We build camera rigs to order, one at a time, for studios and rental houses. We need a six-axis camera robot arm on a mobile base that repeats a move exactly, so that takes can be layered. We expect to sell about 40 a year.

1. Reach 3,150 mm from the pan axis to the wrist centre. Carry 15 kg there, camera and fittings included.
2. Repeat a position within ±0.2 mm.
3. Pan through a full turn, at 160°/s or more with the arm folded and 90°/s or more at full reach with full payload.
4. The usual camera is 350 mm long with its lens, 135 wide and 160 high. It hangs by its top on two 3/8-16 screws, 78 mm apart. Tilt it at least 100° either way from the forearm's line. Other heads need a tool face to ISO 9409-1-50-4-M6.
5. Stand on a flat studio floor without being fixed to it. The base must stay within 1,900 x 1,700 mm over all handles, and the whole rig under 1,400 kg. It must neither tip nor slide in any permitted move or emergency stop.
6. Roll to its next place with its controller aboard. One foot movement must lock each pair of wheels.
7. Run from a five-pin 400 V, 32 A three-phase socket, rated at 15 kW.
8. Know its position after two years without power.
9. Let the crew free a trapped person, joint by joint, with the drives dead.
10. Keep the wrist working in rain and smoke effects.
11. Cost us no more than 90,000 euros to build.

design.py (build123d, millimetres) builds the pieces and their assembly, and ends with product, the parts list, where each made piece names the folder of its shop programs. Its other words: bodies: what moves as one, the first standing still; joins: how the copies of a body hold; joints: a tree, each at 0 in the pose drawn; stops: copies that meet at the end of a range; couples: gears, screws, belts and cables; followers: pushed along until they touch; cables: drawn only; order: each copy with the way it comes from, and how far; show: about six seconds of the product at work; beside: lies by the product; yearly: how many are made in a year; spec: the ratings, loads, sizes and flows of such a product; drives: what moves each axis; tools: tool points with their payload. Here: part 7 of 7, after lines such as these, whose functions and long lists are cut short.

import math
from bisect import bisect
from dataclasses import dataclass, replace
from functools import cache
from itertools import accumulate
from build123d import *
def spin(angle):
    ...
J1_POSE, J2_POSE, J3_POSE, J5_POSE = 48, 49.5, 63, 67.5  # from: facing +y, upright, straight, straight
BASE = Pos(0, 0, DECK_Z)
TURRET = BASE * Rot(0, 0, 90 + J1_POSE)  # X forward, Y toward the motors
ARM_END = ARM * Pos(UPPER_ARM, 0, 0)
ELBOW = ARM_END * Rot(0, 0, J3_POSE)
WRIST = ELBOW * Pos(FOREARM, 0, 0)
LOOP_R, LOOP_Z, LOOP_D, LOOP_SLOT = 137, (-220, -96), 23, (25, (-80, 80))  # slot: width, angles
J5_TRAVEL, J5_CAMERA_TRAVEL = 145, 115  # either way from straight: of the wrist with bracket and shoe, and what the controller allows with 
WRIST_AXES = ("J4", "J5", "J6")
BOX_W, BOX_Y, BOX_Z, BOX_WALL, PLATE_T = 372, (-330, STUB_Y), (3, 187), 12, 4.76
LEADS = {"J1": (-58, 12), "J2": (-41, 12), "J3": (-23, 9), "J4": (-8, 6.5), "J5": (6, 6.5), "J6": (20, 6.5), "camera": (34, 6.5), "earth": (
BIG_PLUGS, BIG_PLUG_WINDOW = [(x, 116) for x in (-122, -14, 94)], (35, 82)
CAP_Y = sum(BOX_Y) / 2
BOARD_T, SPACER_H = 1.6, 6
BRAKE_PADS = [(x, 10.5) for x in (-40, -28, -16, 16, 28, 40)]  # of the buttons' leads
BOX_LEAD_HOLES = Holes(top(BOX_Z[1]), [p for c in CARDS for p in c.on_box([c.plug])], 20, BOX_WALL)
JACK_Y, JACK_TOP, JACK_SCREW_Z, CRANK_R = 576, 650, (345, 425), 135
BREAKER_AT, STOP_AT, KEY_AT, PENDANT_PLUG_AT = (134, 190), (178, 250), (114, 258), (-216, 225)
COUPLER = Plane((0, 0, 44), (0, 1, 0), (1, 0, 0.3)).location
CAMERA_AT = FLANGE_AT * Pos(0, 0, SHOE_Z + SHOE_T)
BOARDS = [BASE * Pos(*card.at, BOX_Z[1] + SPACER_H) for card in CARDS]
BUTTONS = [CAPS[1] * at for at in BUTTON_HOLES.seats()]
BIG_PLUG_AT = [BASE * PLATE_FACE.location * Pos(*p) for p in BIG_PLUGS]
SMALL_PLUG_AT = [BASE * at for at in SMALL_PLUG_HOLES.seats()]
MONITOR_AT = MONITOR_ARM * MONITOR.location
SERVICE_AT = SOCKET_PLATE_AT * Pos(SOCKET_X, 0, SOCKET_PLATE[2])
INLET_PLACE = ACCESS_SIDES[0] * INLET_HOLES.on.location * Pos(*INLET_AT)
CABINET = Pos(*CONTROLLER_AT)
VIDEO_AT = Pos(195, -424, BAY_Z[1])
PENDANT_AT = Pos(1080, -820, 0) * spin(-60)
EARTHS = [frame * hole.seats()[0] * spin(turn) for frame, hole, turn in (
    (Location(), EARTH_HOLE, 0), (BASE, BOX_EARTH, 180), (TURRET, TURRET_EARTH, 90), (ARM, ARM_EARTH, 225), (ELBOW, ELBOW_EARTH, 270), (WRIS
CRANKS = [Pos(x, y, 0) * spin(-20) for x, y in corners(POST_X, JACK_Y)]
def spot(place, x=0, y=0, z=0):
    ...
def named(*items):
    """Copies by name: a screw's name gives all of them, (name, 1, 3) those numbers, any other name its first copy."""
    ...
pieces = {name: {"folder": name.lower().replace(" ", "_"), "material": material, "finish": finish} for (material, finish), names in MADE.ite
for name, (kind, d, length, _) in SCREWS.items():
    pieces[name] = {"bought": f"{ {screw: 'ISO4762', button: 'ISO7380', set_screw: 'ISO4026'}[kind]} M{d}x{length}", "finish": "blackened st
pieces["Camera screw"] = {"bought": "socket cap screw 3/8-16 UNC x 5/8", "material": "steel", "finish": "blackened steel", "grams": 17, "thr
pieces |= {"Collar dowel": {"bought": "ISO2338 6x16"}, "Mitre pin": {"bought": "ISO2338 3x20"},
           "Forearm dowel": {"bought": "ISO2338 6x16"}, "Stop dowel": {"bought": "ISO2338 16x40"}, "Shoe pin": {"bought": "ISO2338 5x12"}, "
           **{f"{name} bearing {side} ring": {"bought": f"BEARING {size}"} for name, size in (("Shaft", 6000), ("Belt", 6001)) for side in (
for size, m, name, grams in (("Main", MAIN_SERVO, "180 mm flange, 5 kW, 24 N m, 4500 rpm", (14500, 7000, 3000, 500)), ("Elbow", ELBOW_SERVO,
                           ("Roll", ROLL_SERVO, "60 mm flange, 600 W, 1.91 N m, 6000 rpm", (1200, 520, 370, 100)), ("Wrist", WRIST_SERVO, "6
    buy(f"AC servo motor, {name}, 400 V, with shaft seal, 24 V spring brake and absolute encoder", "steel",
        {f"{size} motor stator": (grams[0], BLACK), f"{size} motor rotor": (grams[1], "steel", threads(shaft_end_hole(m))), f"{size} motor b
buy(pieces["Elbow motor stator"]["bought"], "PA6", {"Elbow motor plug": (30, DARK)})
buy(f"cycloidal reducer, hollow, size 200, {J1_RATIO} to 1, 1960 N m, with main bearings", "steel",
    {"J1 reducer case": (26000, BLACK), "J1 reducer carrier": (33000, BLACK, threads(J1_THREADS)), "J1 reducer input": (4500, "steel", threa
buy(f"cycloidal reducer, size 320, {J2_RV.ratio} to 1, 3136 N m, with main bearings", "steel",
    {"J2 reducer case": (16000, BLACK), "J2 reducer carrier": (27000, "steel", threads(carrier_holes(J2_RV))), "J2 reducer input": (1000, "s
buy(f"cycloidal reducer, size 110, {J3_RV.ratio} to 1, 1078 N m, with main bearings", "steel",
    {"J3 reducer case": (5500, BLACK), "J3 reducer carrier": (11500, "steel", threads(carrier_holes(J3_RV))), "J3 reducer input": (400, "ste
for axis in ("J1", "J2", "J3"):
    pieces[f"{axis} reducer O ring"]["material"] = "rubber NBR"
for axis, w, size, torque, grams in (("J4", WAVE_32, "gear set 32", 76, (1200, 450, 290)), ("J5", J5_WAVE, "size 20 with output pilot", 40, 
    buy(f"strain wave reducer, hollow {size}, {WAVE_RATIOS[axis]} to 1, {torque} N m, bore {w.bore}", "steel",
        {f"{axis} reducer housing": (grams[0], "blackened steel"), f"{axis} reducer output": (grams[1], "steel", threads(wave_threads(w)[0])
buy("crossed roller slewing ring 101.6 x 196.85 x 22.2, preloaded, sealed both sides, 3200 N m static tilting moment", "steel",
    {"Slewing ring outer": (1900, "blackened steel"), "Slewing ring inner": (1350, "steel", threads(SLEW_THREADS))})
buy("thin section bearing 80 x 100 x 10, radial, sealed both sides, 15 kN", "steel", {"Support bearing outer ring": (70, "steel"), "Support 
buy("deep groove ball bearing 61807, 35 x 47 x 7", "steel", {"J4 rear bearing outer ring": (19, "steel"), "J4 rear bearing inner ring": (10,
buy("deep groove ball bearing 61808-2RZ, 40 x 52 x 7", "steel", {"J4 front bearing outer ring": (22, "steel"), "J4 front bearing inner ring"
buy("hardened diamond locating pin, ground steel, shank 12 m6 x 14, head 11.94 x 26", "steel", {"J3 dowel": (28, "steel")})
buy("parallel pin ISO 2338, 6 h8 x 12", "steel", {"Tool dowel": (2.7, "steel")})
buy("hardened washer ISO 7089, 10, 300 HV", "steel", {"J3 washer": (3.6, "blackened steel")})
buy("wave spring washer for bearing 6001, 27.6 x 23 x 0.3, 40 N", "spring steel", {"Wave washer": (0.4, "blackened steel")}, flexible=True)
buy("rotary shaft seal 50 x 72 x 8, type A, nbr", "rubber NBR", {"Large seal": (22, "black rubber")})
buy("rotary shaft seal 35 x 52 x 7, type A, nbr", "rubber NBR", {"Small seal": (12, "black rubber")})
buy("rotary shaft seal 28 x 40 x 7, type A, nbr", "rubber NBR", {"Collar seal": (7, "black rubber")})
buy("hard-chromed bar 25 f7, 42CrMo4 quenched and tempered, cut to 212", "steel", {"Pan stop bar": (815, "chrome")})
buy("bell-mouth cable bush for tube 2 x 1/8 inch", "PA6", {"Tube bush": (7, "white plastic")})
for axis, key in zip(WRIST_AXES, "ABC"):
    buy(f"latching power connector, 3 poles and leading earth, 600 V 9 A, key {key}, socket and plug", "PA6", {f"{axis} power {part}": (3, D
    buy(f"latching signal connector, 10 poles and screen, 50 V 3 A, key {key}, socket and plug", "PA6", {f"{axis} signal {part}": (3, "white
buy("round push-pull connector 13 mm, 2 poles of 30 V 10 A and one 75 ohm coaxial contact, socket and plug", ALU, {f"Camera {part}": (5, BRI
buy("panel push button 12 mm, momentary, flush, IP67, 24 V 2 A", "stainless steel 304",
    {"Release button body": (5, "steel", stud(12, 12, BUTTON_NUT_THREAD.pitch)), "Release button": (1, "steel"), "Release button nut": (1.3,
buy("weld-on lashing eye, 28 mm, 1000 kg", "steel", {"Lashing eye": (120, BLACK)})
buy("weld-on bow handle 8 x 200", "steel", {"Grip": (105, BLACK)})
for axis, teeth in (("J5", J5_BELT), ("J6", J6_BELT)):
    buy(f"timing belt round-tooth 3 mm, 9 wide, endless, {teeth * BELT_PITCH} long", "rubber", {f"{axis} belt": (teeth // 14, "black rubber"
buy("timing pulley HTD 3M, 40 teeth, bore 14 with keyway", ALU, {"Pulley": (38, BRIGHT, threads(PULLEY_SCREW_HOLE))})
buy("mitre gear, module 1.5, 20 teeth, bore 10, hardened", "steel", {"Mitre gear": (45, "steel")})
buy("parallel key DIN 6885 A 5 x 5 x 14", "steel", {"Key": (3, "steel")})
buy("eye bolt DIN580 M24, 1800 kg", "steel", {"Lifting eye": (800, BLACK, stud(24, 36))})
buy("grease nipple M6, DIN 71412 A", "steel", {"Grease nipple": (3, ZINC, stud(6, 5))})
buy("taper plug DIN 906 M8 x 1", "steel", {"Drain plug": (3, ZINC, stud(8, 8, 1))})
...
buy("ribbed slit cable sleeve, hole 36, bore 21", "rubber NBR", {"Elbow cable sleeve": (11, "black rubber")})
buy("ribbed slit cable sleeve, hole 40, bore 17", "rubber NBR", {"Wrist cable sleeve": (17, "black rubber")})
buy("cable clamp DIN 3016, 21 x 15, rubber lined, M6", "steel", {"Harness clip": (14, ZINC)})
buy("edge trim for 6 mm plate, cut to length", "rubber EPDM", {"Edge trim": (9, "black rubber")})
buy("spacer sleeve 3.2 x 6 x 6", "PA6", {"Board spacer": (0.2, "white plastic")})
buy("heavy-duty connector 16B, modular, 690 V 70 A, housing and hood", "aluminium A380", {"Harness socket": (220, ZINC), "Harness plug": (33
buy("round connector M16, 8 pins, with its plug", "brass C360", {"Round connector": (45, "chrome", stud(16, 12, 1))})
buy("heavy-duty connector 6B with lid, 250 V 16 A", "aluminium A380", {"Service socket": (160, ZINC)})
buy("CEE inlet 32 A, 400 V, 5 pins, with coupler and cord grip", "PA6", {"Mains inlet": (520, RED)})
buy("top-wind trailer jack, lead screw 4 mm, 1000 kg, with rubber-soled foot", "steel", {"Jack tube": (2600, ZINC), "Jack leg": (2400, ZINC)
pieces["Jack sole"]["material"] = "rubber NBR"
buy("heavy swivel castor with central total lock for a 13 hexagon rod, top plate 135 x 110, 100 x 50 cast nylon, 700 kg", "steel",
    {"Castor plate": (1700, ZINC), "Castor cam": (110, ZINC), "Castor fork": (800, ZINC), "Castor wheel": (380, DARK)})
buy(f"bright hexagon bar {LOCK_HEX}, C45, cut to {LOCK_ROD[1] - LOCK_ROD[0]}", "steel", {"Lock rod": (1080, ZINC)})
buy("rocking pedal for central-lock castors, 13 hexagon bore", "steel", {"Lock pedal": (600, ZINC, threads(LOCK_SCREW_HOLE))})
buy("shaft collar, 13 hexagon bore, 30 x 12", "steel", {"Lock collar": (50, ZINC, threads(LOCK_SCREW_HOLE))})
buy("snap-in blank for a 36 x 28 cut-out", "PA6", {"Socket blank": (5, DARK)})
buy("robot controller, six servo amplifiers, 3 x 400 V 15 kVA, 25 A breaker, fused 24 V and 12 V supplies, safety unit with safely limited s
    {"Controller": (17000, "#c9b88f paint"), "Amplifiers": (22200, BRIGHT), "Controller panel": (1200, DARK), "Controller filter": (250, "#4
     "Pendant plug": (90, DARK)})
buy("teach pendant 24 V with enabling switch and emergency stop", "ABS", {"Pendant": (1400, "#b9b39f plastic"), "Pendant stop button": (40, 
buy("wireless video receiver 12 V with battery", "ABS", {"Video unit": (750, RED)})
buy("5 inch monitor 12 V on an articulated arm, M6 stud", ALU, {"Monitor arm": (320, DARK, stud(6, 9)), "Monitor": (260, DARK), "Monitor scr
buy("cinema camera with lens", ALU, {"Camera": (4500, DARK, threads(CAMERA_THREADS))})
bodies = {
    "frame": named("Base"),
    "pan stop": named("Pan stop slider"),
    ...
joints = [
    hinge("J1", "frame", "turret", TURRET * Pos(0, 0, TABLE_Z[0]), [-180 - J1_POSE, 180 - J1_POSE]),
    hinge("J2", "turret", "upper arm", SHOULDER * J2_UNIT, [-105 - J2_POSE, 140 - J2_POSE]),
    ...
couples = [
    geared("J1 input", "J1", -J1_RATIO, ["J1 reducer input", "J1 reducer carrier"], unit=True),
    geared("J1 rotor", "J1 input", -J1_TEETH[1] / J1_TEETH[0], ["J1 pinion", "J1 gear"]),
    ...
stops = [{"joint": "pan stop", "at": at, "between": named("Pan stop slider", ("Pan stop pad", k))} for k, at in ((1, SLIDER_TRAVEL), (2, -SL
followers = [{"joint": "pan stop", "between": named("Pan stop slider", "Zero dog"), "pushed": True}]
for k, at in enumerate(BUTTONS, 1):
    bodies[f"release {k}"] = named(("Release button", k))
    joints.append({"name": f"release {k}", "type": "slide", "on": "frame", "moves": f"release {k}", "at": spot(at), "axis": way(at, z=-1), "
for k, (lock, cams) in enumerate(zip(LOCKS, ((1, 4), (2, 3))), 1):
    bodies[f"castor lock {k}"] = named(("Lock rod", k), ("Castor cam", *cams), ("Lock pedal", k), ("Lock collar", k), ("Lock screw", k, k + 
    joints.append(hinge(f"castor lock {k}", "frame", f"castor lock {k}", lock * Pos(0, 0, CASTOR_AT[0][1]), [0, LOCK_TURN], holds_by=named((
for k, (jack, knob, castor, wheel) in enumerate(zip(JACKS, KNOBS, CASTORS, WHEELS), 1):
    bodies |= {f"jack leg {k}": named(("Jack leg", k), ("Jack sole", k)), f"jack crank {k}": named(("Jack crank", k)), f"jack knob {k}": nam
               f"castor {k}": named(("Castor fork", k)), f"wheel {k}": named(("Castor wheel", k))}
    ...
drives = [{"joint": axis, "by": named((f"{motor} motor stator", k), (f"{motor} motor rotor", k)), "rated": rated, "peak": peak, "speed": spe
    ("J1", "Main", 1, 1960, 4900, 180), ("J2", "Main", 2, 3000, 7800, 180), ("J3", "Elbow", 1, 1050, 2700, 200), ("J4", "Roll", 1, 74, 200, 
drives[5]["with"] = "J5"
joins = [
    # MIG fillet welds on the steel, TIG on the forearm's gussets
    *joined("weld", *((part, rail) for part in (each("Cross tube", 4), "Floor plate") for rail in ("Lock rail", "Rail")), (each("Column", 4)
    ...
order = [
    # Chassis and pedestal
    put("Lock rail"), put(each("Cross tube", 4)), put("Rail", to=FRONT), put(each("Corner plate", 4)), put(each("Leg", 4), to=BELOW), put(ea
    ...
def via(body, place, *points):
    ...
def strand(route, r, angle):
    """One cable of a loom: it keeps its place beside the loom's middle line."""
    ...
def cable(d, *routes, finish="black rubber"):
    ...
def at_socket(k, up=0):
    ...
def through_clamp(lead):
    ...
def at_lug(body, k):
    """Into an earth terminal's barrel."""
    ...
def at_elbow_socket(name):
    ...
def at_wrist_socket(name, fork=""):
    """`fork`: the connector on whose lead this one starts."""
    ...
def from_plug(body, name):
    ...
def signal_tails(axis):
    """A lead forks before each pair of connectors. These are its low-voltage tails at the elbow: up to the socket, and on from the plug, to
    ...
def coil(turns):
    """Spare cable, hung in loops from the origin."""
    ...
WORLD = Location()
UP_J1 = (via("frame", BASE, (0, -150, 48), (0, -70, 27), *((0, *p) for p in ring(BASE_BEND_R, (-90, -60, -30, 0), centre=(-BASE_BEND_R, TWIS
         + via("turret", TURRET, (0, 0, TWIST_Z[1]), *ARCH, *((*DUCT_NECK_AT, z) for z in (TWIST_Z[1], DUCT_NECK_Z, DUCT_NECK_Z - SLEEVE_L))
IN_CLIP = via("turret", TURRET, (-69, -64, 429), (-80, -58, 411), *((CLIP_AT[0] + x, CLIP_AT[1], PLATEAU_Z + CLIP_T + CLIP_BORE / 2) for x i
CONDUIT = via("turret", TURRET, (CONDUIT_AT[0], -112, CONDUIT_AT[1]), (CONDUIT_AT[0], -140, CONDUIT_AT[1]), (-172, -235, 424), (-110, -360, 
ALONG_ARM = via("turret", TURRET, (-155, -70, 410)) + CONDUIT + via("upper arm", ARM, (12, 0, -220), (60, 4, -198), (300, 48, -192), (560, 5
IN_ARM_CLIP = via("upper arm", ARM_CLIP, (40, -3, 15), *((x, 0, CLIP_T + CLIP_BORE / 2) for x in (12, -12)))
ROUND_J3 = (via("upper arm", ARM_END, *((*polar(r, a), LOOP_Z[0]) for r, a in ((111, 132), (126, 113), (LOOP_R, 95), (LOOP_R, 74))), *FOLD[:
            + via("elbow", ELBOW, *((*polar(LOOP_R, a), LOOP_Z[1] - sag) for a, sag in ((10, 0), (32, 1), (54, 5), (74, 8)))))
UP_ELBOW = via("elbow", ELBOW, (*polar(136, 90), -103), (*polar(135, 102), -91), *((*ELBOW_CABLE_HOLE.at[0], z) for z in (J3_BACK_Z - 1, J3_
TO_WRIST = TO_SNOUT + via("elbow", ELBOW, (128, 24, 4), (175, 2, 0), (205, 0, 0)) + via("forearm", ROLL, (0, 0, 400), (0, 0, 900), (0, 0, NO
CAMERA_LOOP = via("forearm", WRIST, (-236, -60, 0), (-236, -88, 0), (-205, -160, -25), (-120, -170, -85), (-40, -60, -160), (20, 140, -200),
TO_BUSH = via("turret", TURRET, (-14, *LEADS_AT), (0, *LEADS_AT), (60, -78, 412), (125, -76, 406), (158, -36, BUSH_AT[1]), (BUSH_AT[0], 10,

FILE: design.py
IN_DUCT = via("turret", TURRET, (-52, -71, 437), (-38, -68, 420))


BUNDLE = {"J3": (5.9, -14), "J4": (7.2, 60), "J5": (7.2, 115), "J6": (7.2, 170), "camera": (7.2, 225), "earth": (8.3, 281)}  # each lead's place in the arm's harness
J1_BUNDLE = {"J1": (7.9, 140), "J2": (7.9, 40), "J3": (3.6, 270), "J4": (10.7, 202), "J5": (10.7, 238), "J6": (10.7, 302), "camera": (10.7, 338), "earth": (11.5, 270)}  # and on the way through J1
STAGES = [IN_CLIP, ALONG_ARM, IN_ARM_CLIP + ROUND_J3 + UP_ELBOW]
EARTH_WIRE, TAIL_D = "#7fae2c plastic", 4


def stages(lead):
    """A lead of the arm's harness: in the turret's clip, along the upper arm, and round J3."""
    whole, ends = strand([stop for stage in STAGES for stop in stage], *BUNDLE[lead]), list(accumulate(map(len, STAGES)))
    return [whole[a:b] for a, b in zip([0, *ends], ends)]


def through_j1(lead):
    return through_clamp(lead) + strand(UP_J1, *J1_BUNDLE[lead])


def arm_lead(lead, socket, up, *onward):
    return cable(LEADS[lead][1], at_socket(socket, up), through_j1(lead), *stages(lead), *onward)


def earth_wire(*routes):
    return cable(LEADS["earth"][1], *routes, finish=EARTH_WIRE)


# Supply: 3 x 400 V, 22 A with earth, from the CEE inlet to the controller's 25 A breaker and its two contactors; the service socket has 230 V from a 16 A residual-current breaker there.
# Rails in the controller, each with its fuse: 560 V DC, 27 A to the six amplifiers; 24 V, 10 A to brakes, safety unit, pendant and fans; 12 V, 8 A to camera, monitor and video receiver; 5 V, 2 A to the encoders.
# Amplifiers 1 and 2 (17 A, 50 A peak, 2.5 mm2) feed the J1 and J2 motors by plug 1; amplifier 3 (8 A, 20 A peak, 1.5 mm2) the J3 motor, 4 (2.2 A, 7 A peak, 0.5 mm2) the J4 motor,
# and 5 and 6 (1.5 A, 5 A peak, 0.5 mm2) the J5 and J6 motors by plug 2. The leads of J4, J5, J6 and camera part under the dome, those of J5, J6 and camera again under a wrist cover.
# There each motor has a power connector (9 A) and a signal connector (3 A), and the camera a round one (10 A, behind the rail's 8 A fuse); the sockets are on the live side.
# Each motor's lead is a sleeve of 14 thin, flexible cores: three phases and earth in one screen, and five twisted pairs in another. The pairs are its brake (24 V, 1 A at most, from the controller's brake outputs),
# its encoder's 5 V and 0 V, the encoder's data, the encoder's backup (that axis's line, E1 to E6, from the battery board, and its return), and its thermistor.
# Plug 3 carries brakes, encoders and the camera's 12 V and video; those cores cross to their leads inside the connector box
# The battery board keeps the encoders' turn counts (3.6 V). The release board is dead until the controller's key is turned, which locks the drives off, shorts the windings of the J2 and J3 motors and feeds it 24 V, from the controller's battery if the mains are off;
# then a sealed button lifts one brake for as long as it is held, for rescue with the arm in a sling.
# The stop buttons on controller and pendant, and the pendant's enabling switch, make a category 1 stop through the safety unit: the drives brake along the path within the limits
# that keep the rig standing, the brakes close, and both contactors open, after 1 s at the latest. If the mains fail, the drives make that stop on the energy of the moving arm.
# Earth: from the inlet to a terminal on the floor plate; from plug 1 to one in the connector box, and on by a 4 mm2 wire across each joint to turret, upper arm, elbow and wrist fork.
cables = [
    cable(18, via("frame", INLET_PLACE * COUPLER, (0, 0, 165), (0, 0, 200)), via("frame", WORLD, (-720, -230, 240), (-840, -300, 205), (-930, -380, 70), (-1060, -520, 9), (-1250, -640, 9))),
    cable(16, via("frame", INLET_PLACE, (0, 0, -20), (0, 0, -50)), via("frame", WORLD, (-380, 170, 300), (-230, 260, 470), (-165, 180, 575), (-165, 80, 580), (-165, -35, 580))),
    cable(5, via("frame", INLET_PLACE, (14, -14, -20), (14, -14, -40)), via("frame", EARTHS[0], (-6, -62, 30)), at_lug("frame", 1), finish=EARTH_WIRE),
    cable(9, via("frame", SERVICE_AT, (0, 0, -14), (0, 0, -40)), via("frame", WORLD, (-98, -250, 380), (-90, 60, 400), (-70, 190, 480), (-66, 100, 555), (-66, -35, 555))),
    *(cable(20, via("frame", plug, (0, 0, 124), (0, 0, 140)), via("frame", WORLD, (x, -535, 860), (x, -470, 787), (x, -360, 784), (x, -310, 783.5), (x, -100, 778), (x, 110, 778), (end, 200, 700), (end, 110, 620), (end, -35, 620)))
      for plug, (x, _), end in zip(BIG_PLUG_AT, BIG_PLUGS, (-132, 0, 66))),
    cable(12, at_socket(0, 10), through_j1("J1"), strand(IN_DUCT + TO_BUSH, 6.5, 0), via("turret", TURRET, (140, 125, 420), (70, 215, 490), (-30, 262, 455), (-150, 255, 425), (-228, 228, 500), (-222, 215, 590), (-190, 213, 618), (-170, 213, 620))),
    cable(12, at_socket(0, -10), through_j1("J2"), strand(IN_DUCT + TO_BUSH, 6.5, 180), via("turret", TURRET, (180, 100, 425), (228, 135, 500), (255, 160, 575), (257, 162, 610))),
    arm_lead("J3", 1, 20, via("elbow", ELBOW, (-34, 119, -8), (-14, 98, 14), (0, 85, 36), (0, 85, 46))),
    *(arm_lead(lead, socket, up, at_elbow_socket(name)) for lead, socket, up, name in (("J4", 1, 7, "J4 power"), ("J5", 1, -7, "J5 power"), ("J6", 1, -20, "J6 power"), ("camera", 2, 0, "Camera"))),
    *(tail for axis in WRIST_AXES for tail in signal_tails(axis)),
    cable(LEADS["J4"][1], from_plug("elbow", "J4 power"), via("elbow", ELBOW, (74, 100, -6), (98, 60, 0), (128, 14, 0), (140, -20, 0))),

    *(cable(LEADS[lead][1], from_plug("elbow", name), strand(TO_WRIST, 5, 95 * k), at_wrist_socket(name)) for k, (lead, name) in enumerate((("J5", "J5 power"), ("J6", "J6 power"), ("camera", "Camera")))),
    *(cable(TAIL_D, at_wrist_socket(f"{axis} signal", f"{axis} power")) for axis in ("J5", "J6")),
    cable(LEADS["J5"][1], from_plug("forearm", "J5 power"), via("forearm", WRIST, (-245, -8, 68), (-238, -3, 46), (-238, 0, 0))),
    cable(TAIL_D, from_plug("forearm", "J5 signal"), via("forearm", WRIST, (-245, 14, 68), (-240, 9, 52), (-246, 5, 36))),
    cable(LEADS["J6"][1], from_plug("forearm", "J6 power"), via("forearm", WRIST, (-240, 5, 68), (-230, 6, 48), (-226, 6, 22))),
    cable(TAIL_D, from_plug("forearm", "J6 signal"), via("forearm", WRIST, (-240, 24, 68), (-231, 19, 46), (-231, 18, 0), (-228, 14, -26), (-218, 8, -44))),
    cable(LEADS["camera"][1], from_plug("forearm", "Camera"), via("forearm", WRIST, (-243, -24, 68), (-236, -17, 46), (-236, -17, 20), (-236, -25, 5), (-236, -40, 0)), CAMERA_LOOP,
          via("flange", CAMERA_AT, (10, -130, 55), (10, -90, 60), (10, -66, 60))),
    earth_wire(at_socket(0, -30), at_lug("frame", 2)),
    earth_wire(at_lug("frame", 2)[::-1], via("frame", BASE, (-100, -276, 104), (0, -284, 100)), through_j1("earth"), stages("earth")[0], at_lug("turret", 3)),
    earth_wire(at_lug("turret", 3)[::-1], stages("earth")[1], at_lug("upper arm", 4)),
    earth_wire(at_lug("upper arm", 4)[::-1], via("upper arm", ARM_END, (-122, -4, -224)), stages("earth")[2], via("elbow", ELBOW, (-32, 116, -18), (-12, 94, -24)), at_lug("elbow", 5)),
    earth_wire(at_lug("elbow", 5)[::-1], via("elbow", ELBOW, (2, 88, -20), (14, 86, -4), (56, 86, 6)), strand(TO_WRIST, 6, 275)[1:], via("forearm", WRIST, (-324, 14, 18), (-316, 24, 52), (-304, 38, 72), (-286, 43, 75)), at_lug("forearm", 6)),
    cable(34, CONDUIT),
    cable(LOOP_D, ROUND_J3),
    # The buttons' wires lie in a loop, on which the board folds out of its cap; the board's lead has 150 to spare in the box, for lifting the cap
    *(cable(1.3, via("frame", at, (2.5 * s, -1, -21), (2.5 * s, -7, -22)), via("frame", BOARDS[1], *((x + 2.3 * s, y + u, z) for u, z in ((-1, 5), (-11, 9), (-17, 16), (-10, 22), (-2, 18), (0, 9), (0, BOARD_T)))))
      for at, (x, y) in zip(BUTTONS, BRAKE_PADS) for s in (1, -1)),
    *(cable(5, at_socket(2, 30), via("frame", BASE, *slack, (x, y, 176), (x, y, BOX_Z[1] + SPACER_H))) for (x, y), slack in zip(BOX_LEAD_HOLES.at, (
        [(16, CAP_Y - 4, 152)], [(100, -290, 112), (124, -278, 80), (156, -276, 90), (158, -282, 126), (130, -294, 144), (102, -302, 156)]))),
    *(cable(4, at_socket(2, -30), via("frame", plug, (0, 14, -42), (0, 0, -24), (0, 0, -12))) for plug in SMALL_PLUG_AT),
    cable(5, via("frame", SMALL_PLUG_AT[3], (0, 0, 42), (0, 0, 60)), via("frame", WORLD, (160, -440, 880), (200, -425, 940)), via("frame", MONITOR_AT, (0, -70, -11), (0, -46, -11))),
    cable(5, via("frame", SMALL_PLUG_AT[2], (0, 0, 42), (0, 0, 60)), via("frame", WORLD, (110, -470, 880), (260, -470, 890), (335, -440, 860)), via("frame", VIDEO_AT, (110, 0, 66), (82, 0, 66))),
    cable(5, via("frame", SMALL_PLUG_AT[1], (0, 0, 42), (0, 0, 60)), via("frame", WORLD, (60, -490, 830), (200, -520, 720), (330, -470, 740)), via("frame", VIDEO_AT, (112, -4, 24), (82, 0, 26))),
    cable(9, via("frame", CABINET, *((PENDANT_PLUG_AT[0], -20, PENDANT_PLUG_AT[1] - z) for z in (46, 70))), via("frame", WORLD, (-262, -505, 540), (-300, -560, 380), (-400, -570, 340), (-500, -560, 580)), via("frame", CRANKS[2] * Pos(90, 0, JACK_TOP + 22) * spin(50), *coil(2)),
          via("frame", WORLD, (-640, -690, 580), (-540, -700, 430), (-400, -690, 290), (-150, -700, 130), (250, -800, 20), (650, -900, 5)), via("frame", PENDANT_AT, (0, -230, 14), (0, -175, 26), (0, -150, 26))),
]

product = {
    "name": "Cinema camera robot",
    "yearly": 40,
    "pieces": pieces, "bodies": bodies, "joins": joins, "joints": joints, "stops": stops, "followers": followers, "couples": couples, "drives": drives, "cables": cables, "order": order,
    "tools": [{"on": "Camera shoe-1", "at": spot(CAMERA_AT), "payload_kg": 15,  # the camera counts toward this
               "soft_limits": {"with": "Camera-1", "J5": [-J5_CAMERA_TRAVEL - J5_POSE, J5_CAMERA_TRAVEL - J5_POSE]}}],
    "beside": named("Pendant", "Pendant stop button"),
    "show": [{"move": {"J1": -35, "J2": -38, "J3": -10, "J5": 47, "J6": 35}, "seconds": 1.4},
             {"move": {"J1": -110, "J2": -25, "J3": 22, "J4": 50, "J5": -10, "J6": 110}, "seconds": 1.6},
             {"move": {"J1": 75, "J2": -5, "J3": 12, "J4": -45, "J5": -20, "J6": -75}, "seconds": 2.2},
             {"move": {"J1": 0, "J2": 0, "J3": 0, "J4": 0, "J5": 0, "J6": 0}, "seconds": 1.2}],
    # The arm weighs 545 kg; pedestal, chassis, controller, ballast and camera are an estimate of 545 kg more
    "spec": {"grams": 1090000, "volts": 400, "watts": 15000},
}
